**Kick-off: halogen moisture analyser, 200 g**

Mills, food plants and quality laboratories want a moisture result at the bench in minutes, not overnight from an oven. We will offer a halogen moisture analyser: a bench balance that goes on weighing while a lamp under a hinged lid dries the sample.

**Output and cost.** 3,000 a year at a factory cost of about €400. We build balances, with a small machine shop and hand assembly. Tooling money covers ten moulds at most, counting any casting die.

**Weighing**
- Up to 200 g in 0.01 g steps.
- A spatula pressing on the sample with 5 N must do no harm.
- Trade foil pans: 90 mm across, 6 deep, floor 82, rim 94. Users must be able to carry a hot pan without touching it.
- Benches are up to 10 mm in a metre out of level, in any direction.

**Drying**
- Settable from 50 to 150 °C.
- 30 tests a day of about ten minutes, 250 days a year, for eight years.
- The heater must be dead before the lid is 15 degrees open, even if its power control has failed.

**Handling**
- The lid opens with one hand and at most 10 N, and stays open by itself.
- Display and controls can be used with the lid open or shut.
- Shut, no more than 250 mm wide, 410 deep and 220 high. Under 4 kg, since it is carried between benches.

**Surroundings**
- Dusty rooms at 10 to 30 °C.
- 20 ml spilt in the chamber must not reach anything electrical.
- Whatever gets dirty round the pan lifts out without tools and can be wiped with 70% ethanol.

**Connections and standards**
- 230 V, earthed, through a detachable cord with the usual IEC C13 connector.
- RS-232 on a 9-pin D-sub, for a printer or computer.
- IEC 61010-1.

## Design

## 20,000 steps beside a hot lamp

200 g in 0.01 g steps is 20,000 steps, taken a few centimetres below a lamp. Three things can spoil them: heat reaching the sensor, air moving over weighed pieces, and anything fixed that touches them. The layout follows from these.

The cases to size for:
- **Weighing:** 200 g plus about 35 g of dead load (arm 15, support 12, post 3, pan 3, screws 2). I rate the cell at 300 g.
- **Abuse:** 5 N at the tip of the pan's support.
- **Life:** 30 × 250 × 8 = 60,000 tests, and as many lid openings.

## Choices that fix the layout

| Question | Chosen | Rejected, and why |
|---|---|---|
| Console | In front of the chamber; 365 mm deep in all | Beside it: 216 chamber + 126 screen = 342 mm wide, limit 250 |
| Weighing cell | Under the chamber | Behind it: 365 + 110 = 475 mm deep, limit 410 |
| Sensor | Strain-gauge beam, milled in our shop | Force-restoration cell: resolves more than we need, at a price that €400 can't carry |
| Link from pan to cell | PEEK post | Stainless post: over 60 times the heat flow |
| Lamp control | Triac, with a two-pole relay behind it | Relay alone: at one pulse a second, 600 × 60,000 = 36 million operations |
| Holding the lid | Its own weight, past a balance point | Gas spring or friction hinge: extra cost and wear for a lid that needs under 4 N |
| Base | One aluminium casting | Folded tray: 28 bosses and a cell seat to add. Plastic tray: a separate heat sink and earth plate |

## A beam that bends half a millimetre

The cell is 7075-T6, 110 × 12 mm and 22 high. Two bores leave four webs 0.6 thick, 50 apart, so the free end moves down without tilting. At 300 g (2.94 N) each web carries 2.94 × 50 / 4 = 37 N mm. That gives 6 × 37 / (12 × 0.6²) = 51 MPa, or 0.07% strain, and the end sinks about 0.5 mm.

Two M4 stop screws, set with a 0.55 feeler, limit travel down and up. The lower one meets the cell at about 0.55 / 0.5 × 300 = 330 g above the load at which it was set, so 200 g never reaches it. A 5 N press puts 5 × 25.5 = 128 N mm on one support arm, 7 × 1 mm: about 110 MPa, half of what 304 bears.

An arm leads from the free end back over the cell to the post, so the pan hangs 8 mm from the beam's middle. The post's solid length is 22 mm. With 125 K across it, it passes 0.25 × 50×10⁻⁶ × 125 / 0.022 = 0.07 W.

The post runs through 12 mm openings in cover, housing and surround, 2 mm clear all round.

## Carrying a hot pan

A loose stainless ring lies just below the pan, with a strap over the chamber's front edge to a plastic grip. Its 86 mm bore passes the support's arms (radius 38) with 5 mm to spare. It lies between the pan's 82 floor and 90 mouth, so it takes the pan after 4.8 mm of lift. Lowered, it leaves the pan on the support and drops clear.

## Lamp above, electronics below

A bought 400 W ring lamp, 90 mm outside, sits over the pan in a folded stainless reflector, behind borosilicate glass. Vapour leaves through a 46 mm vent, a chimney and the lid's grille, past the wiring.

A 40 mm fan in the rear panel moves room air through the housing, up a window in the deck, under the chamber's tub and out of 32 side slots. A sheet cover on a cast kerb keeps this air off the cell. A washable foam disc, 35 mm across, covers the fan's intake under a cap that pulls off by hand. Without it a mill's flour would settle freely on mains parts, where it can track and burn.

The triac carries 400 / 230 = 1.7 A and cools into the base. The shut lid presses the pins of two switches, which feed the relay's coil in series. Raising the lid lets both pins go and breaks both poles, whatever the triac does. The pins' 4 mm are used up at about 12 degrees. A single switch that stuck closed could leave the lamp live under an open lid.

The controller reads the point between the switches, which two 10 kΩ resistors hold at 2.5 V while both are open. A switch that sticks pulls it to 5 V or, through the coil, to 0. The controller refuses to heat unless it has read 2.5 V since the last test. Resistors and check aren't in the model yet.

The lid's leads run along the hinge axis through hollow pivots, where they only twist.

## Where a spill goes

A stainless tray lies in the tub. What gets past it collects in the tub. What runs into the side slots lands on the deck and leaves by two scuppers at the rear, to either side of the mains inlet and the fan. Openings in the deck stand on 6 mm kerbs, and the base's wells have drains.

## Eight moulds, the rest from sheet and bar

| Pieces | Material | Process | What it asks of the shape |
|---|---|---|---|
| Base | Aluminium A380 | Die cast, milled, tapped, powder coated | 3 mm wall, drafted bosses, milled cell seat |
| Housing | PC-ABS V0 | Injection moulded | 2.5 mm walls, hollow pillars |
| Surround, lid shell | PBT-GF30 V0 | Injection moulded | Slots open upward; slides for the surround's pivot holes |
| Lid plate, grille | PPS-GF40 | Injection moulded | Near the lamp; drafted bosses, slides for the lid plate's pivot holes |
| Foot wheels, grip | PA6-GF30 | Moulded over their metal | Metal keyed in |
| Tray, reflector, ring | Stainless 304 | Laser cut, folded | Inner bend radius equal to the sheet's thickness; no press tools |
| Cell cover, screen bracket | Galvanised DX51D | Laser cut, folded | Same |
| Rear panel | Aluminium 5052 | Laser cut, folded | Same |
| Lamp clips | Spring steel 301 | Laser cut, folded | Vees that hold by shape |
| Draught shield | Stainless 304 | Spun | Round floor corner |
| Pan support | Stainless 304 | Laser-cut arms, turned stem, riveted | Flush head |
| Cell; load arm | Aluminium 7075; 5052 | Milled; cut and drilled | Countersunk screws centre the arm |
| Post; pivots | PEEK; stainless 303 | Turned | Chamfers, clip groove |
| Glass | Borosilicate 3.3 | Cut, drilled | Round corners |
| Overlay, warning plate | PET | Die cut | Flat |
| Main and power boards | FR4 | Etched, placed, soldered | Four screw holes each |

**Bought:** lamp, gauges, temperature probe, 240 °C cut-out, 5 V converter, triac, relay, 5 inch touchscreen, fan with filter, C14 inlet with fuse and switch, D-sub, two lid switches, bubble level, pans and fasteners.

## Two halves that meet last

1. Base: feet, converter, boards, triac, relay, earth leads.
2. Cell with arm and post; set the stops; cover; rear panel.
3. Lid: reflector, lamp, glass, probe, then shell and grille.
4. Housing: screen, bracket, level, overlay, surround and switches; hang the lid and lead its wires through the pivots.
5. Stand this top behind the base, plug in its leads, set it on and drive four screws from below. It comes off the same way for service.
6. Put in tray, shield, ring, support and pan; test earth and insulation; calibrate.

## Check against the brief

| Target | Verdict |
|---|---|
| 250 × 410 × 220, shut | Met: 225 × 365 × 196 |
| Under 4 kg | 3.45 kg, without cord, wiring and the boards' components; 0.55 kg is left for these, so the whole must be weighed |
| 200 g in 0.01 g steps | Range met; resolution to be tested, cold and warm |
| 5 N press | Met: 110 MPa in the support arm, stops protect the cell |
| Foil pan, carried without touch | Met: the ring's 86 bore holds the 90 mouth |
| 10 mm in a metre | Met: the far diagonal, 283 mm, asks 2.8; the feet go 3.5 in and 6 out |
| 50 to 150 °C | To be tested; designed for 40 to 165 |
| Eight years' duty | To be tested; 60,000 × 10 min = 10,000 h, against which the lamp's rated life must be checked |
| Heater dead by 15 degrees | Met: about 12 |
| Lid 10 N, stays open | Estimated 3.7 N at the wing, balance at 70 degrees, rest at 99; to be tested |
| Controls, lid open or shut | Met: they end 19 mm in front of the lid, which swings to the rear |
| 20 ml spill | To be tested |
| Dusty rooms, 10 to 30 °C | Open until the flour and heat trials below |
| Dirty pieces out without tools, wiped with ethanol | Met for ring, support, shield and tray, of 304 with a PA6 grip. Open for the screwed guard glass and the fixed tub: give the glass hand catches and a switch that keeps the lamp dead without it, and the tray closed corners and a raised rim round the post's opening, so that the tub stays clean; or ask the buyer if wiping in place will do |
| C13 cord, RS-232 | Met: C14 inlet, 9-pin D-sub |
| IEC 61010-1 | To be tested |
| Ten moulds | Met: eight |
| 3,000 a year at €400 | Not costed; parts and labour must be added up before release; served by the gauged beam, laser-cut sheet and springless lid |

**What I accept, and what must still be tested**
- The open lid reaches y = 217 + 66 + 31 = 314, about 65 mm behind the rear buffers, so it needs free space there.
- The 301 clips will lose some spring beside a tube at 450 °C. Their vees still hold it by shape.
- The fan's foam has 45 pores to the inch, so some fine flour still gets in and must be cleaned out before it can track and burn on mains parts. Before release a trial in flour must show how much passes, and the heat in the housing must be measured with the foam clogged. Till then the hazard stays open; flour on mains parts would call for covers over them or a finer filter.

design.py (build123d, millimetres) builds the pieces and their assembly, and ends with product, the parts list, where each made piece names the folder of its shop programs. Its other words: bodies: what moves as one, the first standing still; joins: how the copies of a body hold; joints: a tree, each at 0 in the pose drawn; holds_by: the pair that keeps a setting, or hand, or load; lifted: off the floor for this move; stops: copies that meet at the end of a range; loops: pins that close a linkage; followers: pushed along until they touch; springs: their two ends; cables: drawn only; order: each copy with the way it comes from, and how far; show: about six seconds of the product at work; comes_out: pulls right out; in_place: wound, tied or threaded where it sits; carries: the load of its use; yearly: how many are made in a year; spec: the ratings, loads, sizes and flows of such a product. Part 1 of 3:

FILE: design.py
"""Halogen moisture analyser, 200 g. The origin lies on the bench, under the middle of the deck's front edge."""
import math
from functools import cache

from build123d import *


WALL, DRAFT = 2.5, 1
PILOT, CLEAR = 2.35, 3.4  # holes for the 2.9 tapping screws and for M3
PAN_Y = 100
UP = (Align.CENTER, Align.CENTER, Align.MIN)
CUT = Mode.SUBTRACT


def both(*spots):
    return [(side * x, y) for x, y in spots for side in (-1, 1)]


def tan(degrees):
    return math.tan(math.radians(degrees))


# Base
BASE_HALF, BASE_FRONT, BASE_REAR, BASE_RIM = 109, -112, 224, 41
BASE_WALL, LEG_Z, FLOOR_Z, BOSS_Z, WELL_BOSS_Z = 3, 10, 30, 39, 19
BELLY = [(-118, 27), (-37.5, 16.5), (-31, LEG_Z), (-7, LEG_Z), (5, FLOOR_Z), (151, FLOOR_Z), (160, LEG_Z), (232, LEG_Z)]
FEET, REAR_FOOT = both((82, -63)), (0, 208)  # it stands on three points
GUARD_FEET, GUARD_FOOT_H = both((68, 198)), 8  # hang 2 clear of the bench and catch a push on a rear corner
DRAINS, DRAIN_D = both((30, -19), (30, 184)), 5
WHEEL_D, WHEEL_Z, WHEEL_TOP, SCALLOPS = 49, 7.5, 12.5, 16
STUD_Z, STUD_L, FOOT_BOSS_Z, FOOT_BOSS_TOP = 8.5, 20, 16, 27  # M6 studs; from level they go 3.5 in and 6 out

# Housing
HOUSING_HALF, DECK_FRONT, DECK_REAR, DECK_R, DECK_Z, SKIRT_Z = 112.5, -5.5, 228, 33, 89, 20
SKIRT = [(-125, 37), (-70, 33), (-4, 27.5), (8, 36), (130, 36), (195, 27), (255, 27)]
SLOPE, CHEEK_W, CHEEK_H, NOSE = 20, 12, 8, -116
CONSOLE = Plane((0, -59, 68.5), (1, 0, 0), (0, -math.sin(math.radians(SLOPE)), math.cos(math.radians(SLOPE))))
OVERLAY_T, WINDOW_W, WINDOW_H, WINDOW_V = 0.5, 112, 60, 2.5
LEVEL, LEVEL_Z, LEVEL_BORE, LEVEL_WELL = (-75, -92), 45, 13, 13.9
HOUSING_SCREWS, HOUSING_PILOT = both((95, 20), (95, 140)), 9  # driven from under the base, so that all above it lifts off as one
SCREEN_T, BRACKET_T, BRACKET_BENDS = 8, 1, (-93.5, -17)
BRACKET_SCREWS = both((40, -98), (40, -9))
AIR_WINDOW, KERB_Z = (-50, -14, 28, 78), DECK_Z + 6  # roofed by the tub, at the far end from fan and mains
SPRUE_PAD = (0, 40)  # the sprue is clipped on it

# Chamber
SURROUND_HALF, SURROUND_FRONT, SURROUND_REAR, SURROUND_TOP = 108, 1, 225.5, 138
TUB_HALF, TUB_FRONT, TUB_REAR, TUB_Z = 81.5, 22.5, 177.5, 108
NOTCH_HALF, NOTCH_Z = 10.5, 130
VENT_BANKS, VENT_PITCH, VENTS, VENT_W, VENT_Z, VENT_X = (47, 121), 5.8, 8, 2.6, 107.5, 95
SURROUND_SCREWS = both((68, 36), (68, 164))
COLLAR_D, COLLAR_BORE, COLLAR_TOP = 16, 12, 121  # ends 2 under the spider's hub, which roofs it
SCUPPER_X, KEY_X, KEY_DEPTH = 74, 40, 2.3  # the deck's drains, and the ribs that take the liner one way only
HINGE_Y, HINGE_Z, CHEEK_X, LUG_W, LUG_R, PIVOT_D = 217, 129, 76, 20, 9.5, 10
SWITCH_XS, SWITCH_Y, SWITCH_TRAVEL, SWITCH_SPARE = (-24, 0), 198, 4, 1  # two in series; the shut lid leaves 1 of their 5 mm unused
PIVOT_X, PIVOT_L, PIVOT_BORE, E_CLIP_X = 65, 15.5, 6.4, CHEEK_X - 0.7  # hollow: the lid's leads run through them
SLEEVE_D, BUSH_D, BUSH_FLATS, BUSH_PANEL = 5, 10, 9, 1.8  # lamp leads on the right, probe lead on the left
DECK_BUSHES, CLAMP_SCREWS, CLAMP_Z = both((28, 208)), both((66, 208)), 150  # grip them on both sides of the hinge
SHEET_T, LINER_Z, LINER_FLANGE = 0.6, 112, 8.5
SHIELD_D, SHIELD_H, SHIELD_T, SHIELD_R = 118, 23, 0.5, 2
PAN_D, PAN_H, PAN_FLOOR_D, PAN_RIM_D, PAN_Z = 90, 6, 82, 94, 124  # trade foil pan 90 x 6
HANDLER_T, STRAP_W, STEP_Y, GRIP_Y, GRIP_D, GRIP_T = 1.2, 18, 32, -26, 30, 4
STEP_LEAN = 20  # a square step this low would strike the die
RING_ID, RING_OD, RING_Z, RING_PLAY = 86, 104, 121, 0.8  # carries any pan of 90, over its rim or its floor
TAB_W, TAB_LEAN, TAB_ANGLES = 8, 20, (-60, 60)  # two tabs stand on the shield's floor and centre the ring in it
SPIDER_T, SPIDER_R, SPIDER_HUB = 1, 38, 26

# Lid
LID_HALF, LID_FRONT, LID_REAR, LID_BOW, LID_Z, WING_Z, LID_TOP = 106, 6, 231, 3, 140, 162, 196
WING_T, BROW_Y, BROW_R, BROW_LEAN = 4.4, 152, 142, 13
LID_PARTING = WING_Z - WING_T / 2
SHELL_SCREWS = {150: both((90, 24)), 184: both((90, 198))}  # by the height at which plate and shell meet
BUMPERS = both((61, 15))
GRILLE_Z, GRILLE_FRONT, GRILLE_REAR, GRILLE_SLOTS, GRILLE_PITCH = LID_TOP - WALL, 55.5, 162, 15, 5.9
GRILLE_SCREWS, EAR_Z = [*both((54, 92)), *both((42, 171))], 187
BOX_Y, BOX_W, BOX_L, ROOF_Z, BOX_FLANGE = 104, 140, 126, 180, 11
BOX_BACK = BOX_Y + BOX_L / 2 + SHEET_T
BOX_SCREWS = both(*[(BOX_W / 2 + 6, BOX_Y + y) for y in (-50, 50)], *[(55, BOX_Y + side * (BOX_L / 2 + 6)) for side in (-1, 1)])
LAMP_R, LAMP_TUBE, LAMP_Z, LAMP_LEG, LAMP_CAP_Y, LAMP_END = 40, 10, 166, 10.5, 161, 179  # ring lamp, 90 outside
CLIP_T, CLIP_W, CLIP_VEE, CLIP_NIP, CLIP_ANGLES = 0.5, 5, 30, 0.3, (40, 140, 270)
VENT_D = 46
GLASS_W, GLASS_L, GLASS_T, GLASS_R, GLASS_HOLE, GLASS_POST, WASHER_T = 124, 110, 3, 8, 4.5, 25, 0.5
GLASS_POSTS = both((50, BOX_Y - 43), (50, BOX_Y + 43))
GLASS_Z = ROOF_Z - GLASS_POST - WASHER_T - GLASS_T
PROBE_Z, BLOCK_SCREWS, BLOCK_H, BLOCK_FOOT = 147, both((11, 194)), 14, 3.5
CUTOUT_X, CUTOUT_Z, CUTOUT_PITCH, LID_EARTH_X = 42, 163, 24, -42

# Weighing cell: 300 g bends it 0.5 mm and strains the four webs by 0.07 %; a step of 0.01 g gives 170 nV
CELL_Y, CELL_L, CELL_W, CELL_H, CELL_PAD, CELL_WEB, CELL_SPAN, CELL_WAIST = 92, 110, 12, 22, 4, 0.6, 50, 12
FIXED_HOLES, FREE_HOLES = [[(0, CELL_Y + side * y) for y in (41, 50)] for side in (1, -1)]
CELL_TAP, CELL_DRILL, SEAT_W = 9, 12, CELL_W + 0.1  # the seat's shoulders set the cell straight
ARM_Z, ARM_T = BOSS_Z + CELL_H + CELL_PAD, 4
POST_D, POST_TOP, SOCKET_D, SOCKET_L = 8, 116, 4, 14
KEY_PIN_D, KEY_PIN_Z, SLOT_W, SLOT_DEPTH = 1.5, POST_TOP - 2, 1.7, 3.2  # the stem's cross pin drops into the post's slot, with one arm to the rear
DOWN_STOP, UP_STOP, STOP_GAP = (0, 46), (0, 28), 0.55
COVER_T, COVER_TOP, COVER_HALF, COVER_ENDS, COVER_SCREWS, CELL_LEAD_Y = 0.8, 75, 14, (18, 150.5), both((22.5, PAN_Y - 15)), 120

# Electrics
BOARD_T, BOARD_HOLE = 1.6, 3.2
MAIN_AT, MAIN_SIZE, POWER_AT, POWER_SIZE, BOARD_EDGE = (-64, 80), (68, 96), (66, 98), (72, 36), 4.5
SUPPLY_AT, SUPPLY_HOLES = (60, 46), 19.5
TRIAC_AT, TRIAC_HOLES, TRIAC_BOSS_Z, RELAY_AT, RELAY_HOLES, FOOT_T = (66, 133), 15, FLOOR_Z - 4, (76, 178), 19, 2  # their tabs stand 13 and more over the floor
TRIAC_TABS, RELAY_TABS = {"line": (-4, -5), "gate": (5, -5), "lamp": (0, 6)}, {"coil": -11, "in": 3, "out": 11}
PANEL_Y, PANEL_T, PANEL_HALF, PANEL_TOP, PANEL_SCREWS, PORT_HALF, PORT_TOP = 220.5, 2, 76, 80, both((69, 209)), 66, 76
INLET_X, SERIAL_X, FAN_X, PORT_Z, FAN_PITCH, SERIAL_PITCH = 36, -6, -42, 53, 32, 25
FAN_SCREWS = [(FAN_X + a * FAN_PITCH / 2, PORT_Z + b * FAN_PITCH / 2) for a in (-1, 1) for b in (-1, 1)]
FILTER_D, FILTER_T, FILTER_RIM = 35, 5.2, 2.5  # foam disc, and the frame that the fan's screws hold
EARTHS, PANEL_EARTH = [(x, y) for x in (8, -20) for y in (174, 188)], (52, 209)  # a stud each for inlet, converter, lid and panel
MAIN_PLUGS = {"supply": (16, -42), "cell": (29, 24), "probe": (16, 42), "screen": (-8, -42), "serial": (-14, 42), "fan": (-29, 26), "lid": (2, 42), "heater": (29, -26)}
POWER_PLUGS = {"mains": (-17, 12), "heater": (8.5, 12.5), "supply": (-17, -12), "control": (24, -8)}
MAINS_PITCH, HEATER_PITCH, PLUG_PITCH = 7.92, 7.62, 2.5

# Mains switch, bought in the inlet: in each pole a sprung plunger throws a contact blade over centre
ROCKER_Y, ROCKER_Z, ROCKER_TILT, TRUNNION_D, WELL_FLOOR = 14, 2, 9, 1.2, -17
POLE_Y, POLE_TAB_X = 3.5, 4
POLES = [(0, -POLE_Y), (0, POLE_Y)]  # neutral and live
PLUNGER_D, NOSE_D, PLUNGER_REACH, BARREL_L = 3, 2.5, 12, 10  # reach: from the rocker's axis to the middle of the ball nose
SPRING_D, SPRING_WIRE, SPRING_COILS, SPRING_FREE, SPRING_L = 2.8, 0.3, 9, 8, 6
BLADE_L, BLADE_T, BLADE_TILT = 10, 1.5, 25
BLADE_H = PLUNGER_REACH * math.sin(math.radians(ROCKER_TILT)) / math.sin(math.radians(BLADE_TILT))
FULCRUM_Z = ROCKER_Z - PLUNGER_REACH * math.cos(math.radians(ROCKER_TILT)) - BLADE_H * math.cos(math.radians(BLADE_TILT))
PLUNGER_LIFT = PLUNGER_REACH + BLADE_H - (ROCKER_Z - FULCRUM_Z)


def board_holes(size, at=(0, 0)):
    return [(at[0] + a * (size[0] / 2 - BOARD_EDGE), at[1] + b * (size[1] / 2 - BOARD_EDGE)) for a in (-1, 1) for b in (-1, 1)]


BOARD_SCREWS = board_holes(MAIN_SIZE, MAIN_AT) + board_holes(POWER_SIZE, POWER_AT)
BASE_TAPS = [*BOARD_SCREWS, *COVER_SCREWS]
SUPPLY_SCREWS = [(SUPPLY_AT[0], SUPPLY_AT[1] + side * SUPPLY_HOLES) for side in (-1, 1)]
TRIAC_SCREWS, RELAY_SCREWS = [[(x + side * half, y) for side in (-1, 1)] for (x, y), half in ((TRIAC_AT, TRIAC_HOLES), (RELAY_AT, RELAY_HOLES))]


def under_console(y, depth):
    """Height of the plane that lies depth under the console's face."""
    return CONSOLE.origin.Z + (y - CONSOLE.origin.Y) * tan(SLOPE) - depth / CONSOLE.z_dir.Z


BRACKET_Z = [under_console(y, WALL + SCREEN_T) for y in BRACKET_BENDS]


# Features that many pieces share
def pegs(spots, d, z0, z1, draft=DRAFT, mode=Mode.ADD):
    """Round bosses or cored holes, d across at z0 and narrowing toward z1."""
    length = abs(z1 - z0)
    with Locations(*[Location((x, y, z0), (180 * (z1 < z0), 0, 0)) for x, y in spots]):
        if draft:
            Cone(d / 2, d / 2 - length * tan(draft), length, align=UP, mode=mode)
        else:
            Cylinder(d / 2, length, align=UP, mode=mode)


def round_roots(r=0.8):
    """Fillet where the last feature stands free on a wall."""
    fillet([e for e in edges(Select.NEW) if e.is_closed], r)


def bosses(spots, d, z0, z1, draft=DRAFT):
    pegs(spots, d, z0, z1, draft)
    round_roots()


def bores(spots, d, z0, z1):
    pegs(spots, d, z0, z1, 0, CUT)


def plan(x0, x1, y0, y1, front_r=0, rear_r=None):
    """A rectangle with round corners."""
    with BuildSketch() as sketch:
        Polygon((x0, y0), (x1, y0), (x1, y1), (x0, y1), align=None)
        for y, r in ((y0, front_r), (y1, front_r if rear_r is None else rear_r)):
            if r > 0:
                fillet([v for v in sketch.vertices() if abs(v.Y - y) < 1e-6], r)
    return sketch.face()


def prism(face, z0, z1, draft=DRAFT):
    """The face at z0, narrowing by the draft toward z1."""
    way = (0, 0, z1 - z0)
    solid = Solid.extrude(face.moved(Pos(0, 0, z0)), way)
    return solid.draft(solid.faces() - solid.faces().filter_by(Axis.Z), Plane((0, 0, z0), z_dir=way), draft) if draft else solid


def below(line, radii, lift=0):
    """All that lies under a side view line of (y, z) corners."""
    with BuildPart() as part:
        with BuildSketch(Plane.YZ) as side:
            Polygon((line[0][0], -60), (line[-1][0], -60), *line[::-1], align=None)
            for corner, r in zip(line[1:-1], radii):
                fillet(side.vertices().sort_by_distance(corner)[0], r)
        extrude(amount=200, both=True)
    return part.part.moved(Pos(0, 0, lift))


def folded(line, plane, width, t, r):
    """Sheet whose middle runs through the corners of line, bent to the inner radius r."""
    corners = [Vector(p) for p in line]
    ways = [(b - a).normalized() for a, b in zip(corners, corners[1:])]
    with BuildPart() as part:
        with BuildSketch(plane):
            with BuildLine():
                start = corners[0]
                for corner, before, after in zip(corners[1:], ways, ways[1:]):
                    setback = (r + t / 2) * tan(before.get_angle(after) / 2)
                    leg = Line(start, corner - before * setback)
                    start = TangentArc(leg @ 1, corner + after * setback, tangent=before) @ 1
                Line(start, corners[-1])
            trace(line_width=t)
        extrude(amount=width / 2, both=True)
    return part.part


def turned(*profile):
    """A solid of revolution about z, from (radius, z) corners."""
    with BuildPart() as part:
        with BuildSketch(Plane.XZ):
            Polygon(*profile, align=None)
        revolve(axis=Axis.Z)
    return part.part


def flatted(d, flats):
    with BuildSketch() as sketch:
        Circle(d / 2)
        Rectangle(flats, d, mode=Mode.INTERSECT)
    return sketch.face()


def at(spots, z, down=False):
    """Places for parts that stand on z, or hang under it."""
    return [Location((x, y, z), (180 * down, 0, 0)) for x, y in spots]


def across(y):
    """Sketch plane with x across and z up, at y; it faces the front."""
    return Plane.XZ.offset(-y)


# Base
@cache
def base_body(inset):
    half, front = BASE_HALF - inset, BASE_FRONT + inset
    with BuildSketch() as outline:
        with BuildLine():
            Polyline((0, BASE_REAR - inset), (half, BASE_REAR - inset), (half, 0))
            TangentArc((half, 0), (half - 19, front), tangent=(0, -1))
            Line((half - 19, front), (0, front))
            mirror(about=Plane.YZ)
        make_face()
    with BuildSketch() as rounded:
        add(outline.sketch.clean())
        fillet([v for v in rounded.vertices().group_by(Axis.Y)[-1] if abs(v.X) > 1], 30 - inset)
        fillet([v for v in rounded.vertices().group_by(Axis.Y)[0] if abs(v.X) > 1], 16 - inset)
    belly = Wire.make_polygon([(y, z) for y, z in BELLY], close=False)
    if inset:
        belly = belly.offset_2d(inset, Kind.INTERSECTION, Side.LEFT, closed=False)
    with BuildPart() as body:
        add(prism(rounded.face(), BASE_RIM + 0.1 * inset, 0, 1.5))
        under = below([(v.X, v.Y) for v in belly.vertices().sort_by(Axis.X)], [5.5 + side * inset for side in (1, -1, -1, 1, 1, -1)])
        add(under, mode=CUT)
        fillet([e for e in body.edges() if e.bounding_box().max.Z < BASE_RIM - 1 and (abs(e.center().X) > 1 or not BASE_FRONT + 10 < e.center().Y < BASE_REAR - 10)], 4.5 - inset)
    return body.part


def base_port():
    return prism(plan(-PORT_HALF, PORT_HALF, BASE_REAR - 6, BASE_REAR + 1), BASE_RIM + 1, FLOOR_Z, 3)


def base_seat_core():
    core = prism(plan(-6.5, 6.5, FIXED_HOLES[0][1] - 4.5, FIXED_HOLES[1][1] + 4.5, 3), FLOOR_Z - 0.5, BOSS_Z - 4, 4)
    return core.fillet(0.8, core.edges().group_by(Axis.Z)[-1])


def cell_kerb():
    """A wall on which the cover closes the cell's room against the fan."""
    x, (y0, y1) = COVER_HALF + 0.8, COVER_ENDS
    with BuildPart() as kerb:
        add(prism(plan(-x - 1.7, x + 1.7, y0 - 1.7, y1 + 1.7, 3), FLOOR_Z + 1, BOSS_Z, 3))
        add(prism(plan(1.3 - x, x - 1.3, y0 + 1.3, y1 - 1.3, 1.5), BOSS_Z, FLOOR_Z + 1, 3), mode=CUT)
        add(prism(plan(-x - 3, 3 - x, CELL_LEAD_Y - 2.2, CELL_LEAD_Y + 2.2), BOSS_Z, BOSS_Z - 4, 3), mode=CUT)
    return kerb.part


def make_base(cast=False):
    stock, (near, far) = 0.4 * cast, (FIXED_HOLES[0][1] - 7, FIXED_HOLES[1][1] + 8)
    with BuildPart() as base:
        add(base_body(0))
        add(base_body(BASE_WALL), mode=CUT)
        add(base_port(), mode=CUT)
        add(prism(plan(-9.5, 9.5, near, far, 2), FLOOR_Z + 1, BASE_RIM, 3))  # seat of the cell, milled
        add(prism(plan(stock - SEAT_W / 2, SEAT_W / 2 - stock, near - 2, far + 2), BASE_RIM, BOSS_Z + stock, 6 * cast), mode=CUT)
        add(prism(plan(-10, 10, COVER_ENDS[1] - 2, far + 2), BASE_RIM, BOSS_Z, 6), mode=CUT)
        add(base_seat_core(), mode=CUT)
        bosses([*BASE_TAPS, *HOUSING_SCREWS], 8, FLOOR_Z + 1, BOSS_Z, 3)
        bosses([UP_STOP], 9, FLOOR_Z + 1, BOSS_Z, 3)
        bosses([DOWN_STOP], 9, FLOOR_Z + 1, BOSS_Z - 3, 3)
        bosses([*PANEL_SCREWS, *RELAY_SCREWS, *EARTHS], 8.5, LEG_Z + 1, WELL_BOSS_Z, 3)
        bosses(TRIAC_SCREWS, 8, FLOOR_Z + 1, TRIAC_BOSS_Z, 3)
        bosses(FEET, 12, 21.3, FOOT_BOSS_Z, 3)
        bosses(FEET, 12, 21.3, FOOT_BOSS_TOP, 3)
        add(cell_kerb())
        fillet([e for e in base.edges(Select.NEW) if e.bounding_box().max.Z < FLOOR_Z + BASE_WALL + 0.01], 0.6)
        if cast:
            pegs(FEET, 4.6, FOOT_BOSS_TOP, FOOT_BOSS_Z, 2, CUT)
        else:
            bores([*BASE_TAPS, *PANEL_SCREWS, *RELAY_SCREWS, *TRIAC_SCREWS], 3, 0, BASE_RIM)
            bores([UP_STOP, DOWN_STOP, *EARTHS], 4, 0, BASE_RIM)
            bores(FEET, 6, 0, BASE_RIM)
            bores([*FIXED_HOLES, *SUPPLY_SCREWS, *HOUSING_SCREWS], CLEAR, 0, BASE_RIM)
            bores(DRAINS, DRAIN_D, 0, BASE_RIM)
    return base.part


def make_foot_stud():
    with BuildPart() as stud:
        with BuildSketch():
            RegularPolygon(5, 6, major_radius=False)
        extrude(amount=4)
        pegs([(0, 0)], 6, 0, -STUD_L, 0)
    return stud.part


STUD_IN_WHEEL = Location((0, 0, STUD_Z), (180, 0, 0))


def make_foot_wheel():
    with BuildPart() as wheel:
        pegs([(0, 0)], WHEEL_D, WHEEL_Z, WHEEL_TOP)
        fillet(wheel.edges().group_by(Axis.Z)[-1], 1)
        pegs([(0, 0)], WHEEL_D - 8, WHEEL_TOP, WHEEL_Z + WALL, 3, CUT)
        pegs([(p.position.X, p.position.Y) for p in PolarLocations(WHEEL_D / 2 + 1.8, SCALLOPS).local_locations], 7, WHEEL_TOP + 1, WHEEL_Z + 1.5, mode=CUT)
        bosses([(0, 0)], 16, WHEEL_Z + 1, 0, 5)  # sole
        fillet(wheel.edges().group_by(Axis.Z)[0], 4)
        bosses([(0, 0)], 14, WHEEL_Z, WHEEL_TOP, 8)
        add(STUD_IN_WHEEL * make_foot_stud(), mode=CUT)
    return wheel.part


# Housing
def console_outline(inset, rear):
    """The console seen square to its face; inset 0 is the foot of its cheeks."""
    front = (NOSE - CONSOLE.origin.Y) / CONSOLE.z_dir.Z + inset
    with BuildSketch() as outline:
        with BuildLine():
            ThreePointArc((110.7 - inset, rear), (108.5 - inset, 0), (93.5 - inset * 0.75, front))
            mirror(about=Plane.YZ)
            Line((110.7 - inset, rear), (inset - 110.7, rear))
            Line((93.5 - inset * 0.75, front), (inset * 0.75 - 93.5, front))
        make_face()
        fillet(outline.vertices().group_by(Axis.Y)[0], max(17 - inset, 3))
        fillet(outline.vertices().group_by(Axis.Y)[-1], 3)
    return outline.face()


@cache
def housing_body(inset):
    rows = [(70, inset - 1.2, 68), (CHEEK_H + inset * 0.55, inset, 67), (inset / CONSOLE.z_dir.Z, CHEEK_W + inset * 0.3, 49 - inset * 0.3)]
    with BuildPart() as console:
        add(Solid.make_loft([Pos(0, 0, -drop) * (CONSOLE * console_outline(e, rear).outer_wire()) for drop, e, rear in rows], ruled=True))
        level = [e for e in console.edges() if abs(e.tangent_at(0.5).dot(CONSOLE.z_dir)) < 1e-3 and CONSOLE.to_local_coords(e.center()).Z > -30]
        if not inset:
            fillet(level, 2.5)
    with BuildPart() as body:
        add(prism(plan(inset - HOUSING_HALF, HOUSING_HALF - inset, DECK_FRONT + inset, DECK_REAR - inset, 5.5 - inset, DECK_R - inset), SKIRT_Z, DECK_Z - inset))
        fillet(body.edges().group_by(Axis.Z)[-1], 3.5 - inset)
        add(console.part)
    return body.part


def housing_skirt(lift=0):
    return below(SKIRT, (300, 6, 12, 250, 100), lift)


def horns(inset):
    """Two hollow buffers that keep the plugs off the wall behind."""
    with BuildPart() as part:
        add(prism(plan(84 + inset, 105 - inset, 200, 249 - inset, 0, 7 - inset), SKIRT_Z, 58 - inset))
        fillet([e for e in part.edges().group_by(Axis.Z)[-1] if e.center().Y > 201], 5 - inset)
        mirror(about=Plane.YZ)
    return part.part


def horn_hollows():
    with BuildPart() as hollows:
        add(horns(WALL))
        pegs(both((HOUSING_HALF - DECK_R, DECK_REAR - DECK_R)), 2 * DECK_R + 1.6, 60, SKIRT_Z, 0.5, CUT)
    return hollows.part


def housing_port():
    return prism(plan(-PORT_HALF - 1, PORT_HALF + 1, DECK_REAR - 8, DECK_REAR + 4), SKIRT_Z, PORT_TOP)


def overlay_outline(grow=0):
    with BuildSketch() as outline:
        with BuildLine():
            ThreePointArc((97.3 + grow, 44 + grow), (93.5 + grow, 0), (82 + grow, -44 - grow))
            mirror(about=Plane.YZ)
            Line((97.3 + grow, 44 + grow), (-97.3 - grow, 44 + grow))
            Line((82 + grow, -44 - grow), (-82 - grow, -44 - grow))
        make_face()
        fillet(outline.vertices(), 3 + grow)
    return outline.face()


def housing_wells():
    """Blind hollows that open upward: in the pillars, and the level's well."""
    with BuildPart() as wells:
        pegs(HOUSING_SCREWS, 8.2, DECK_Z + 1, BOSS_Z + HOUSING_PILOT + WALL, 0.7)
        pegs([LEVEL], LEVEL_WELL, LEVEL_Z + 17, LEVEL_Z)
    return wells.part


def housing_sleeves(wall):
    with BuildPart() as sleeves:
        pegs(HOUSING_SCREWS, 8.2 + 2 * wall, DECK_Z - 1, BOSS_Z + HOUSING_PILOT + WALL - wall, 0.7)
        pegs([LEVEL], LEVEL_WELL + 2 * wall, LEVEL_Z + 17, LEVEL_Z - wall)
    return sleeves.part


def deck_kerbs(wall):
    """The air window and the seats of the cord grips rise above what is spilt on the deck."""
    (x0, x1, y0, y1), low = AIR_WINDOW, DECK_Z - WALL + wall / 2
    with BuildPart() as kerbs:
        add(prism(plan(x0 - wall, x1 + wall, y0 - wall, y1 + wall, 4 + wall), low, KERB_Z))
        for spots, d in ((DECK_BUSHES, 16), ([SPRUE_PAD], 6)):
            pegs(spots, d + 2 * wall, low, KERB_Z - BUSH_PANEL * (1 - wall / 2))
    return kerbs.part


def make_housing():
    with BuildPart() as inner:  # bosses, collar and the ribs that stand on the base's rim
        add(housing_sleeves(2))
        pegs(HOUSING_SCREWS, 6.8, BOSS_Z + HOUSING_PILOT + 1, BOSS_Z)
        pegs(SURROUND_SCREWS, 6.6, DECK_Z - 1, DECK_Z - 10)
        pegs([(0, PAN_Y)], COLLAR_D, DECK_Z - 1, COVER_TOP + 0.3)
        for spots, z in zip((BRACKET_SCREWS[:2], BRACKET_SCREWS[2:]), BRACKET_Z):
            pegs(spots, 6.6, z + 14, z)
        for x, y in both((60, NOSE + 2), (76, DECK_REAR - 4)):
            add(prism(plan(x - 0.9, x + 0.9, y - 6 * (y < 0) - 2 * (y > 0), y + 6), BASE_RIM + 20 + 27 * (y > 0), BASE_RIM, 0.5))
        for x, y in both((PANEL_HALF - 4, PANEL_IN - 1)):  # back the rear panel against a plug's push
            add(prism(plan(x - 0.9, x + 0.9, y - 9, y), DECK_Z - 1, PANEL_TOP - 6, 0.5))
        add(housing_body(1), mode=Mode.INTERSECT)
    with BuildPart() as housing:
        add([horns(0), housing_body(0)])
        add([horn_hollows(), housing_body(WALL)], mode=CUT)
        add(housing_skirt(), mode=CUT)
        add(inner.part)
        fillet([e for e in housing.edges(Select.NEW).filter_by(GeomType.CIRCLE) if e.is_closed], 0.8)
        add([housing_port(), housing_wells()], mode=CUT)
        sunk = CONSOLE.offset(-OVERLAY_T)
        extrude(sunk * overlay_outline(0.2), 3, (0, 0, 1), mode=CUT)
        extrude(sunk * plan(-WINDOW_W / 2 - 3, WINDOW_W / 2 + 3, WINDOW_V - WINDOW_H / 2 - 2.5, WINDOW_V + WINDOW_H / 2 + 3.3, 1.5), 2.6, (0, 0, -1), mode=CUT)
        with BuildSketch() as dent:  # finger dent in the nose
            with Locations((0, NOSE + 3)):
                SlotOverall(74, 16)
        add(prism(dent.face(), 58, under_console(NOSE + 9, 2.6), 12), mode=CUT)
        add(deck_kerbs(2))
        pegs([(0, PAN_Y)], COLLAR_D + 0.3, DECK_Z - 1, KERB_Z)
        add([deck_kerbs(0), *[prism(Pos(spot) * flatted(BUSH_D, BUSH_FLATS), DECK_Z, KERB_Z, 0) for spot in DECK_BUSHES]], mode=CUT)
        pegs([(0, PAN_Y)], COLLAR_BORE + 0.5, COVER_TOP, KERB_Z, 0.6, CUT)
        pegs(HOUSING_SCREWS, PILOT + 0.05, BOSS_Z, BOSS_Z + HOUSING_PILOT, 0.5, CUT)
        bores(SURROUND_SCREWS, PILOT, DECK_Z, DECK_Z - 8.5)
        for spots, z in zip((BRACKET_SCREWS[:2], BRACKET_SCREWS[2:]), BRACKET_Z):
            pegs(spots, PILOT + 0.05, z, min(z + HOUSING_PILOT, under_console(spots[0][1], 1.9)), 0.5, CUT)
    return housing.part


LEVEL_ON_CONSOLE = (LEVEL[0], (LEVEL[1] - CONSOLE.origin.Y) / CONSOLE.z_dir.Z)


def make_overlay():
    with BuildPart() as overlay:
        with BuildSketch():
            add(overlay_outline())
            with Locations((0, WINDOW_V)):
                RectangleRounded(WINDOW_W, WINDOW_H, 1, mode=CUT)
            with Locations(LEVEL_ON_CONSOLE):
                Circle(LEVEL_BORE / 2, mode=CUT)
        extrude(amount=OVERLAY_T)
    return overlay.part


def make_screen_bracket():
    (y0, y1), (z0, z1) = BRACKET_BENDS, [z - BRACKET_T / 2 for z in BRACKET_Z]
    shift = BRACKET_T / 2 * tan(SLOPE / 2)
    with BuildPart() as bracket:
        add(folded([(y0 - 10, z0), (y0 + shift, z0), (y1 + shift, z1), (y1 + 13, z1)], Plane.YZ, 92, BRACKET_T, 1))
        bores(BRACKET_SCREWS, CLEAR, 0, DECK_Z)
        with BuildSketch(CONSOLE):
            with Locations((0, WINDOW_V)):
                RectangleRounded(64, 44, 5)
        extrude(amount=-15, mode=CUT)
    return bracket.part


# Chamber surround
@cache
def surround_body(inset):
    with BuildPart() as body:
        add(prism(plan(inset - SURROUND_HALF, SURROUND_HALF - inset, SURROUND_FRONT + inset, SURROUND_REAR - inset, 30 - inset, 28 - inset), DECK_Z, SURROUND_TOP - inset))
        if not inset:
            fillet(body.edges().group_by(Axis.Z)[-1], 1.2)
        r = SURROUND_TOP - HINGE_Z - inset + 0.05
        with BuildSketch(Plane.YZ):  # the rear edge is round about the hinge
            with Locations((HINGE_Y, HINGE_Z)):
                Polygon((0, 0), (20, 0), (20, 20), (0, 20), align=None)
                Circle(r, mode=CUT)
        extrude(amount=120, both=True, mode=CUT)
        for side in (-1, 1):  # notches for the lid's lugs
            x0, x1 = sorted((side * (CHEEK_X - inset - 1.1), side * 120))
            add(prism(plan(x0, x1, HINGE_Y - LUG_R - 1.5 - inset, 240, 1 + inset), SURROUND_TOP + 1, HINGE_Z - LUG_R - 2.8 - inset), mode=CUT)
        add(prism(plan(-TUB_HALF - inset, TUB_HALF + inset, TUB_FRONT - inset, TUB_REAR + inset, 1.5 + inset), SURROUND_TOP + 1, TUB_Z - inset), mode=CUT)
        add(prism(plan(-NOTCH_HALF - inset, NOTCH_HALF + inset, -5, TUB_FRONT + 5), SURROUND_TOP + 1, NOTCH_Z - inset), mode=CUT)
    return body.part


def surround_slots():
    rows = [bank + k * VENT_PITCH for bank in VENT_BANKS for k in range(VENTS)]
    return [prism(plan(*sorted((side * VENT_X, side * 112)), y - VENT_W / 2, y + VENT_W / 2), SURROUND_TOP + 1, VENT_Z, 0.6) for y in rows for side in (-1, 1)]


def scuppers():
    return [prism(plan(x - 6, x + 6, SURROUND_REAR - 6, SURROUND_REAR + 3), DECK_Z, DECK_Z + 2.5, 5) for x in (-SCUPPER_X, SCUPPER_X)]


def surround_wells(wall=0):
    with BuildPart() as wells:
        pegs(SURROUND_SCREWS, 7.4 + 2 * wall, TUB_Z - wall / 2, DECK_Z + WALL * (1 - wall / 2))
    return wells.part


def pivot_hole(x0, x1):
    return Solid.make_cylinder(PIVOT_D / 2, abs(x1 - x0), Plane((x0, HINGE_Y, HINGE_Z), z_dir=(x1 - x0, 0, 0)))


def make_surround():
    with BuildPart() as inner:
        r = PIVOT_D / 2 + WALL
        with BuildSketch(Plane.YZ.offset(PIVOT_X)):  # bearings
            with Locations((HINGE_Y, HINGE_Z)):
                Circle(r)
                Polygon((-r, 0), (r, 0), (r + 0.3, 9), (-r - 0.3, 9), align=None)
        extrude(amount=CHEEK_X - PIVOT_X)
        draft(inner.faces().filter_by(Axis.X), Plane.XY.offset(HINGE_Z), -0.7)
        mirror(about=Plane.YZ)
        add([prism(plan(x - 0.95, x + 0.95, TUB_REAR, SURROUND_REAR), SURROUND_TOP, TUB_Z - 1, 0.5) for x in (-11, 11)])  # lead the open lid's push on the rear wall into the tub
        add(surround_body(WALL / 2), mode=Mode.INTERSECT)
    with BuildPart() as surround:
        add(surround_body(0))
        add(surround_body(WALL), mode=CUT)
        add([inner.part, surround_wells(2)])
        round_roots()
        bosses([(0, PAN_Y)], COLLAR_D + 0.3, TUB_Z - 1, COLLAR_TOP)
        bosses([(0, PAN_Y)], COLLAR_D + 0.3, TUB_Z - 1, KERB_Z, 0.5)
        add([prism(plan(x - 1, x + 1, TUB_FRONT - 1, TUB_FRONT + KEY_DEPTH + 0.5), TUB_Z - 1, NOTCH_Z - 3, 0.7) for x in (-KEY_X, KEY_X)])
        add([*surround_slots(), *scuppers(), surround_wells(), *[pivot_hole(side * CHEEK_X, side * (PIVOT_X - 1)) for side in (-1, 1)]], mode=CUT)
        pegs([(0, PAN_Y)], COLLAR_BORE + 0.5, KERB_Z, COLLAR_TOP, 0.5, CUT)
        bores(SURROUND_SCREWS, CLEAR, DECK_Z, TUB_Z)
        with Locations(*[(x, SWITCH_Y, SURROUND_TOP) for x in SWITCH_XS]):
            Box(12.2, 8.2, 8, mode=CUT)
    return surround.part


def make_liner():
    t = SHEET_T
    x, y0, y1 = TUB_HALF - 1.2, TUB_FRONT + KEY_DEPTH + 1.2, TUB_REAR - 1.2
    low, top, relief = LINER_Z - t / 2, SURROUND_TOP + t / 2, 1.4
    with BuildPart() as liner:
        add(folded([(-x - LINER_FLANGE, top), (-x, top), (-x, low), (x, low), (x, top), (x + LINER_FLANGE, top)], across((y0 + y1) / 2), y1 - y0 - 2 * relief, t, t))
        add(folded([(y0, NOTCH_Z - 2), (y0, low), (y1, low), (y1, top), (y1 + LINER_FLANGE, top)], Plane.YZ, 2 * (x - relief), t, t))
        bores([(0, PAN_Y)], COLLAR_D + 1, TUB_Z, COLLAR_TOP)
    return liner.part


def make_draught_shield():
    with BuildPart() as shield:
        Cylinder(SHIELD_D / 2, SHIELD_H, align=UP)
        fillet(shield.edges().group_by(Axis.Z)[0], SHIELD_R + SHIELD_T)
        offset(amount=-SHIELD_T, openings=shield.faces().sort_by(Axis.Z)[-1])
        bores([(0, 0)], COLLAR_D + 0.6, 0, SHIELD_T)
    return shield.part


def make_handler():
    t, reach = HANDLER_T, SHIELD_D / 2 - SHIELD_T - RING_PLAY
    ring, strap, over = RING_Z + t / 2, NOTCH_Z + t / 2, SURROUND_TOP - t / 2
    rise = PAN_Y - math.sqrt(reach**2 - (STRAP_W / 2)**2) + t / 2
    sole = LINER_Z + SHIELD_T + t / 2 * math.sin(math.radians(TAB_LEAN))
    tab = folded([(RING_OD / 2 - 3, ring), (reach, ring), (reach - (ring - sole) * tan(TAB_LEAN), sole)], Plane.YZ, TAB_W, t, t)
    with BuildPart() as handler:
        add(folded([(GRIP_Y - 6, strap), (STEP_Y - (over - strap) * tan(STEP_LEAN), strap), (STEP_Y, over), (rise, over), (rise, ring), (rise + 8, ring)], Plane.YZ, STRAP_W, t, t))
        with BuildSketch(Plane.XY.offset(RING_Z)):
            with Locations((0, PAN_Y)):
                Circle(RING_OD / 2)
                Circle(RING_ID / 2, mode=CUT)
        extrude(amount=t)
        add([Location((0, PAN_Y, 0), (0, 0, angle)) * tab for angle in TAB_ANGLES])
        bores([(0, GRIP_Y), (0, GRIP_Y + 16)], 5, NOTCH_Z, NOTCH_Z + t)  # key the grip
    return handler.part


GRIP_Z = NOTCH_Z + HANDLER_T / 2


def make_grip():
    with BuildPart() as grip:
        with BuildSketch(Plane.XY.offset(GRIP_Z)) as outline:
            with Locations((0, GRIP_Y)):
                Circle(GRIP_D / 2)
            add(plan(-11, 11, GRIP_Y, -0.5, 0, 1.5))
            fillet([v for v in outline.vertices() if GRIP_Y < v.Y < -10], 4)
        extrude(amount=GRIP_T / 2, both=True)
        fillet(grip.edges().group_by(Axis.Z)[0] + grip.edges().group_by(Axis.Z)[-1], 1.2)
        with BuildSketch(Plane.XY.offset(GRIP_Z + GRIP_T / 2)):
            for k, length in enumerate((12, 17, 20, 17, 12)):
                with Locations((0, GRIP_Y - 8 + 4 * k)):
                    SlotOverall(length, 1.4)
        extrude(amount=-0.5, mode=CUT)
        bores([(0, GRIP_Y)], 2, GRIP_Z + GRIP_T, GRIP_Z - GRIP_T)
        add(make_handler(), mode=CUT)
    return grip.part


RIVET_D, RIVET_HEAD = 3, 4.2
TAIL_R = RIVET_D / 2 - 0.02


def make_spider():
    """Three flat arms, which the handler's ring passes with 5 to spare."""
    with BuildPart() as spider:
        with BuildSketch():
            Circle(SPIDER_HUB / 2)
            with PolarLocations(SPIDER_R / 2, 3, 90):
                SlotOverall(SPIDER_R, 7)
        extrude(amount=-SPIDER_T)
        CounterSinkHole(RIVET_D / 2, RIVET_HEAD / 2, counter_sink_angle=90)
    return spider.part


def stem_profile(tail):
    """The stem's top is z = 0; tail is what stands above the shoulder."""
    shoulder, seat, pin = -SPIDER_T, POST_TOP - PAN_Z, SOCKET_D / 2 - 0.03
    tip = seat - SOCKET_L + 2
    return [(0, tip), (pin - 0.5, tip), (pin, tip + 0.5), (pin, seat), (3.5, seat), (3.5, shoulder), (TAIL_R, shoulder), *tail]


def make_stem(tail=((TAIL_R, TAIL_R - RIVET_HEAD / 2), (RIVET_HEAD / 2, 0), (0, 0))):
    with BuildPart() as stem:
        add(turned(*stem_profile(tail)))
        with Locations(Location((0, 0, KEY_PIN_Z - PAN_Z), (90, 0, 0))):
            Cylinder(KEY_PIN_D / 2, POST_D, mode=CUT)
    return stem.part


# Lid
def lid_outline(inset):
    half, rear = LID_HALF - inset, LID_REAR - inset
    with BuildSketch() as outline:
        with BuildLine():
            Polyline((half, rear), (half, LID_FRONT + inset), (-half, LID_FRONT + inset), (-half, rear))
            ThreePointArc((-half, rear), (0, rear + LID_BOW), (half, rear))
        make_face()
        fillet(outline.vertices().group_by(Axis.Y)[-1], 6.5 - inset)
        fillet(outline.vertices().group_by(Axis.Y)[0], 28 - inset)
    return outline.face()


@cache
def lid_body(inset):
    """A low brim, and on it a hood whose front is a cone with a flat V in its middle."""
    outline, low = lid_outline(inset * 0.9), LID_Z - 1 if inset else LID_PARTING
    with BuildPart() as hood:
        pegs([(0, BROW_Y)], 2 * (BROW_R - inset * 1.03 + 10 * tan(BROW_LEAN)), WING_Z - 10, LID_TOP + 5, BROW_LEAN)
        add(prism(plan(-120, 120, BROW_Y - 20, 250), LID_Z, LID_TOP + 5, 0))
        split(bisect_by=Plane((0, BROW_Y - BROW_R + 0.25 + inset * 1.05, WING_Z), z_dir=(0, 1, -tan(17.3))))
        add(prism(outline, low, LID_TOP - inset, 0.7), mode=Mode.INTERSECT)
        if not inset:
            fillet([e for e in hood.edges() if abs(e.center().X) > 100 and 50 < e.center().Y < 80 and e.length < 45], 5)
            fillet(hood.edges().group_by(Axis.Z)[-1], 2.5)
    with BuildPart() as body:
        add([hood.part, prism(outline, low, WING_Z - inset, 0.7)])
        if not inset:
            add(prism(outline, LID_PARTING, LID_Z, 0.5))
    return body.part


def grille_outline(grow):
    with BuildSketch() as outline:
        with BuildLine():
            ThreePointArc((65, GRILLE_REAR), (52, 111), (32, 67))
            mirror(about=Plane.YZ)
            ThreePointArc((32, 67), (0, GRILLE_FRONT), (-32, 67))
            Line((65, GRILLE_REAR), (-65, GRILLE_REAR))
        make_face()
        fillet(outline.vertices().group_by(Axis.Y)[0], 25)
        fillet(outline.vertices().group_by(Axis.Y)[-1], 6)
        if grow:
            offset(amount=grow)
    return outline.face()


def grille_opening():
    return prism(grille_outline(0.8), LID_TOP + 0.5, GRILLE_Z - 0.5, 20)


def make_lid_shell():
    with BuildPart() as wings:
        with BuildSketch(Plane.XY.offset(WING_Z)) as outline:
            with BuildLine():
                ThreePointArc((104, 56), (107.5, 28), (115, 1.5))
                Polyline((115, 1.5), (76, 1.5), (66, 11), (66, 56), (104, 56))
            make_face()
            fillet(outline.vertices().sort_by(Axis.X)[-1], 8)
            fillet(outline.vertices().sort_by_distance((76, 1.5))[0], 8)
        extrude(amount=-WING_T)
        fillet([e for e in wings.edges() if abs(e.center().Z - LID_PARTING) > 1], 1.4)
        with BuildSketch(Plane.XY.offset(WING_Z - WING_T)):  # finger hollow underneath
            offset(outline.sketch_local, -WALL)
        extrude(amount=WING_T - WALL, mode=CUT)
        mirror(about=Plane.YZ)
    with BuildPart() as shell:
        add([lid_body(0), wings.part])
        add(lid_body(WALL), mode=CUT)
        add(grille_opening(), mode=CUT)
        for (z, spots), top in zip(SHELL_SCREWS.items(), (WING_Z, LID_TOP)):
            bosses(spots, 6.8, top - 1, z, 0.7)
            bores(spots, PILOT, z, top - 2)
        pegs(GRILLE_SCREWS, 6, LID_TOP - 1, EAR_Z)
        bores(GRILLE_SCREWS, PILOT, EAR_Z, LID_TOP - 2)
    return shell.part


def warning_outline(inset=0):
    with BuildSketch() as outline:
        Polygon((-19.5, 134.5), (19.5, 134.5), (0, 162), align=None)
        fillet(outline.vertices(), 1.5)
        if inset:
            offset(amount=-inset)
    return outline.face()


WARNING_Z = GRILLE_Z + 1.2


def make_grille():
    r, top, foot = VENT_D / 2 + 1, GRILLE_Z - 2, ROOF_Z + SHEET_T + 0.4  # a chimney leads the vapour past the lid's wiring
    chimney = Pos(0, PAN_Y) * turned((r, top), (r + 0.2, foot), (r + 1.6, foot), (r + 1.8, top))
    with BuildPart() as grille:
        with BuildSketch(Plane.XY.offset(GRILLE_Z)):
            add(grille_outline(4))
            with Locations(*GRILLE_SCREWS):
                Circle(6)
            with BuildSketch(mode=CUT):
                with Locations(*[(0, 68.5 + k * GRILLE_PITCH) for k in range(GRILLE_SLOTS)]):
                    Rectangle(130, 3.4)
                add(grille_outline(-10), mode=Mode.INTERSECT)
                Rectangle(3.6, 400, mode=CUT)
            add(warning_outline())
        extrude(amount=-2)
        add(prism(warning_outline(), GRILLE_Z, WARNING_Z, 0))
        add(chimney)
        pegs(GRILLE_SCREWS, 9.8, GRILLE_Z - 1, EAR_Z - 1.5)  # ears cup the shell's bosses
        pegs(GRILLE_SCREWS, 6.5, GRILLE_Z, EAR_Z, mode=CUT)
        bores(GRILLE_SCREWS, CLEAR, EAR_Z, EAR_Z - 2)
    return grille.part


def make_warning_plate():
    with BuildPart() as plate:
        extrude(warning_outline(0.1), OVERLAY_T)
    return plate.part


PLATE_TOP = LID_Z + WALL


def plate_cups(wall=0):
    """Screw wells, open from below."""
    with BuildPart() as cups:
        for z, spots in SHELL_SCREWS.items():
            pegs(spots, 7.6 + 2 * wall, LID_Z + wall / 2, z - WALL * (1 - wall / 2), 0.7)
    return cups.part


def plate_lugs(inset=0):
    with BuildPart() as lugs:
        r, top = LUG_R - inset, PLATE_TOP - 1 + inset
        with BuildSketch(Plane.YZ.offset(CHEEK_X + 0.5 + inset * 1.4)):
            with Locations((HINGE_Y, HINGE_Z)):
                Circle(r)
                Polygon((-r, 0), (r, 0), (r + 0.3, top - HINGE_Z), (-r - 0.3, top - HINGE_Z), align=None)
        extrude(amount=LUG_W - inset * 2.8)
        draft(lugs.faces().filter_by(Axis.X), Plane.XY.offset(HINGE_Z), -0.7)
        mirror(about=Plane.YZ)
    return lugs.part


def make_lid_plate():
    with BuildPart() as plate:
        add(prism(lid_outline(WALL + 0.1), LID_Z, PLATE_TOP + 5))
        add(prism(lid_outline(WALL + 1.9), PLATE_TOP + 5, PLATE_TOP), mode=CUT)
        add([plate_lugs(), plate_cups(2)])
        round_roots()
        bosses(BOX_SCREWS, 6.4, LID_Z + 1, LID_Z + 8.5)
        bosses(CLAMP_SCREWS, 6.8, LID_Z + 1, CLAMP_Z)
        add([plate_lugs(WALL), plate_cups(), pivot_hole(-LID_HALF, LID_HALF)], mode=CUT)
        add(prism(plan(-BOX_W / 2 - 1.5, BOX_W / 2 + 1.5, BOX_Y - BOX_L / 2 - 1.5, BOX_Y + BOX_L / 2 + 1.5, 1), LID_Z, PLATE_TOP, 0), mode=CUT)
        bores(BOX_SCREWS, PILOT, LID_Z, LID_Z + 7)
        bores(BUMPERS, 10.4, LID_Z, SURROUND_TOP + 3)
        bores(CLAMP_SCREWS, PILOT, CLAMP_Z, PLATE_TOP)
        for z, spots in SHELL_SCREWS.items():
            bores(spots, CLEAR, z, z - WALL)
        with Locations(*[Location((x, y, LID_Z), (180, 0, 0)) for x, y in BLOCK_SCREWS]):
            CounterSinkHole(CLEAR / 2, 3.4, 3, 90)
    return plate.part


PIVOT_R, PIVOT_CHAMFER, GROOVE_D, GROOVE_W, GROOVE_Z = PIVOT_D / 2 - 0.1, 0.5, 8, 1.1, E_CLIP_X - PIVOT_X - 0.05  # groove for a DIN 6799 clip 8


def make_pivot():
    """Free in surround and lug; a clip in the gap between them keeps it."""
    with BuildPart() as pivot:
        add(make_ring(2 * PIVOT_R, PIVOT_BORE, PIVOT_L))
        chamfer(pivot.edges().filter_by(GeomType.CIRCLE), PIVOT_CHAMFER)
        add(Pos(0, 0, GROOVE_Z) * make_ring(PIVOT_D, GROOVE_D, GROOVE_W), mode=CUT)
    return pivot.part


CLIP_SCREWS = [(LAMP_R * math.cos(math.radians(a)), PAN_Y + LAMP_R * math.sin(math.radians(a))) for a in CLIP_ANGLES]
BACK_SCREWS = [(CUTOUT_X + side * CUTOUT_PITCH / 2, CUTOUT_Z) for side in (-1, 1)]

def make_reflector():
    t, relief = SHEET_T, 1.4
    low, top = LID_Z - t / 2, ROOF_Z + t / 2
    hat = lambda middle, half: [(middle - half - BOX_FLANGE, low), (middle - half, low), (middle - half, top), (middle + half, top), (middle + half, low), (middle + half + BOX_FLANGE, low)]
    with BuildPart() as reflector:
        add(folded(hat(0, (BOX_W + t) / 2), across(BOX_Y), BOX_L + t - 2 * relief, t, t))
        add(folded(hat(BOX_Y, (BOX_L + t) / 2), Plane.YZ, BOX_W + t - 2 * relief, t, t))
        tips = [e for e in reflector.edges().filter_by(Axis.Z) if e.center().Z < LID_Z and max(abs(e.center().X) - BOX_W / 2, abs(e.center().Y - BOX_Y) - BOX_L / 2) > BOX_FLANGE]
        fillet(tips, 4)
        bores(BOX_SCREWS, CLEAR, LID_Z, LID_Z - t)
        bores([*GLASS_POSTS, *CLIP_SCREWS], CLEAR, ROOF_Z, ROOF_Z + t)
        bores([(0, PAN_Y)], VENT_D, ROOF_Z, ROOF_Z + t)
        with BuildSketch(across(BOX_BACK)):
            with Locations(*both((LAMP_LEG, LAMP_Z - 1))):  # the lamp's caps touch nothing when the lid falls, or when it is swung out of its clips
                SlotCenterToCenter(2, 13.6, rotation=90)
            for spots, d in (([(0, PROBE_Z)], 4.2), ([*BACK_SCREWS, (LID_EARTH_X, CUTOUT_Z)], CLEAR)):
                with Locations(*spots):
                    Circle(d / 2)
        extrude(amount=t, mode=CUT)
    return reflector.part


def make_lamp_clip():
    """Opens downward. The tube clicks through its throat with 5 N and lies in two vees, which keep it by their shape."""
    t, z, flank, lip = CLIP_T, LAMP_Z - ROOF_Z, 4.4, 3.6
    sin, cos = math.sin(math.radians(CLIP_VEE)), math.cos(math.radians(CLIP_VEE))
    vee = ((LAMP_TUBE + t) / 2 - CLIP_NIP) / cos
    leg = [(5.6, -t / 2), (vee - flank * sin, z + flank * cos), (vee, z), (vee - flank * sin, z - flank * cos), (vee - (flank - lip) * sin, z - (flank + lip) * cos)]
    with BuildPart() as clip:
        add(folded([(-x, z) for x, z in leg[::-1]] + leg, Plane.XZ, CLIP_W, t, 4 * t))
        bores([(0, 0)], 3.2, 0, -t)
    return clip.part


def make_guard_glass():
    with BuildPart() as glass:
        extrude(plan(-GLASS_W / 2, GLASS_W / 2, BOX_Y - GLASS_L / 2, BOX_Y + GLASS_L / 2, GLASS_R), GLASS_T)
        bores(GLASS_POSTS, GLASS_HOLE, 0, GLASS_T)
    return glass.part


# Weighing cell and what it carries
CELL_OUTLINE = [(-CELL_L / 2, 0), (CELL_L / 2, 0), (CELL_L / 2, CELL_H), (-CELL_L / 2 + 18 + CELL_PAD, CELL_H), (-CELL_L / 2 + 18, CELL_H + CELL_PAD), (-CELL_L / 2, CELL_H + CELL_PAD)]


def cell_side():
    """Two bores leave four thin webs, on which the beam bends as a parallelogram."""
    with BuildSketch() as side:
        Polygon(*CELL_OUTLINE, align=None)
        fillet(side.vertices().sort_by_distance(CELL_OUTLINE[3])[0], 5)
        with Locations((0, CELL_H / 2)):
            Rectangle(CELL_SPAN, CELL_WAIST, mode=CUT)
            with GridLocations(CELL_SPAN, 0, 2, 1):
                Circle(CELL_H / 2 - CELL_WEB, mode=CUT)
    return side.face()


def make_load_cell():
    with BuildPart() as cell:
        extrude(Plane.YZ * cell_side(), CELL_W / 2, both=True)
        for spots, z, way in ((FIXED_HOLES, 0, 1), (FREE_HOLES, CELL_H + CELL_PAD, -1)):
            spots = [(x, y - CELL_Y) for x, y in spots]
            bores(spots, 3, z, z + way * CELL_TAP)
            bores(spots, 2.5, z, z + way * CELL_DRILL)
    return cell.part


ARM_HOLES, ARM_HOLE, SINK_D = [*at(FREE_HOLES, ARM_T), *at([(0, PAN_Y)], 0, True)], 3.2, 6.8


def make_load_arm(drilled=True):
    """Countersunk screws centre it on the cell, and the post on it."""
    with BuildPart() as arm:
        extrude(plan(-8, 8, UP_STOP[1] - 7, PAN_Y + 7, 4), ARM_T)
        bores([UP_STOP], 6.2, 0, ARM_T)
        if drilled:
            with Locations(*ARM_HOLES):
                CounterSinkHole(ARM_HOLE / 2, SINK_D / 2, ARM_T, 90)
    return arm.part


POST_L, POST_TAP, POST_DRILL, POST_CHAMFER, SOCKET_LEAD = POST_TOP - ARM_Z - ARM_T, 7, 10, 0.3, 0.5


def make_load_post():
    """Of plastic, so that under 0.1 W of the chamber's heat reaches the cell."""
    with BuildPart() as post:
        Cylinder(POST_D / 2, POST_L, align=UP)
        chamfer(post.edges().filter_by(GeomType.CIRCLE), POST_CHAMFER)
        bores([(0, 0)], 3, 0, POST_TAP)
        bores([(0, 0)], 2.5, 0, POST_DRILL)
        with Locations((0, 0, POST_L)):
            CounterSinkHole(SOCKET_D / 2, SOCKET_D / 2 + SOCKET_LEAD, SOCKET_L, 90)
            Hole(SOCKET_D / 2 - 0.1, SOCKET_L + 1)
            Box(SLOT_W, POST_D, SLOT_DEPTH, align=(Align.CENTER, Align.MIN, Align.MAX), mode=CUT)
    return post.part


def make_cell_cover():
    t, half, (y0, y1), relief = COVER_T, COVER_HALF, COVER_ENDS, 1.8
    low, top, corner = BOSS_Z + t / 2, COVER_TOP - t / 2, COVER_TOP - 3 * t
    with BuildPart() as cover:
        add(folded([(-half - 13, low), (-half, low), (-half, top), (half, top), (half, low), (half + 13, low)], across((y0 + y1) / 2), y1 - y0 + t, t, t))
        add([prism(plan(-2 * half, 2 * half, y - relief, y + relief), corner, COVER_TOP, 0) for y in COVER_ENDS], mode=CUT)
        add(folded([(y0, BOSS_Z), (y0, top), (y1, top), (y1, BOSS_Z)], Plane.YZ, 2 * (half - relief), t, t))
        add([prism(plan(t - half, half - t, y - t / 2, y + t / 2), BOSS_Z, corner, 0) for y in COVER_ENDS])  # the ends close the corners
        bores([(0, PAN_Y)], COLLAR_BORE, COVER_TOP, COVER_TOP - t)
        bores(COVER_SCREWS, CLEAR, BOSS_Z, BOSS_Z + t)
    return cover.part
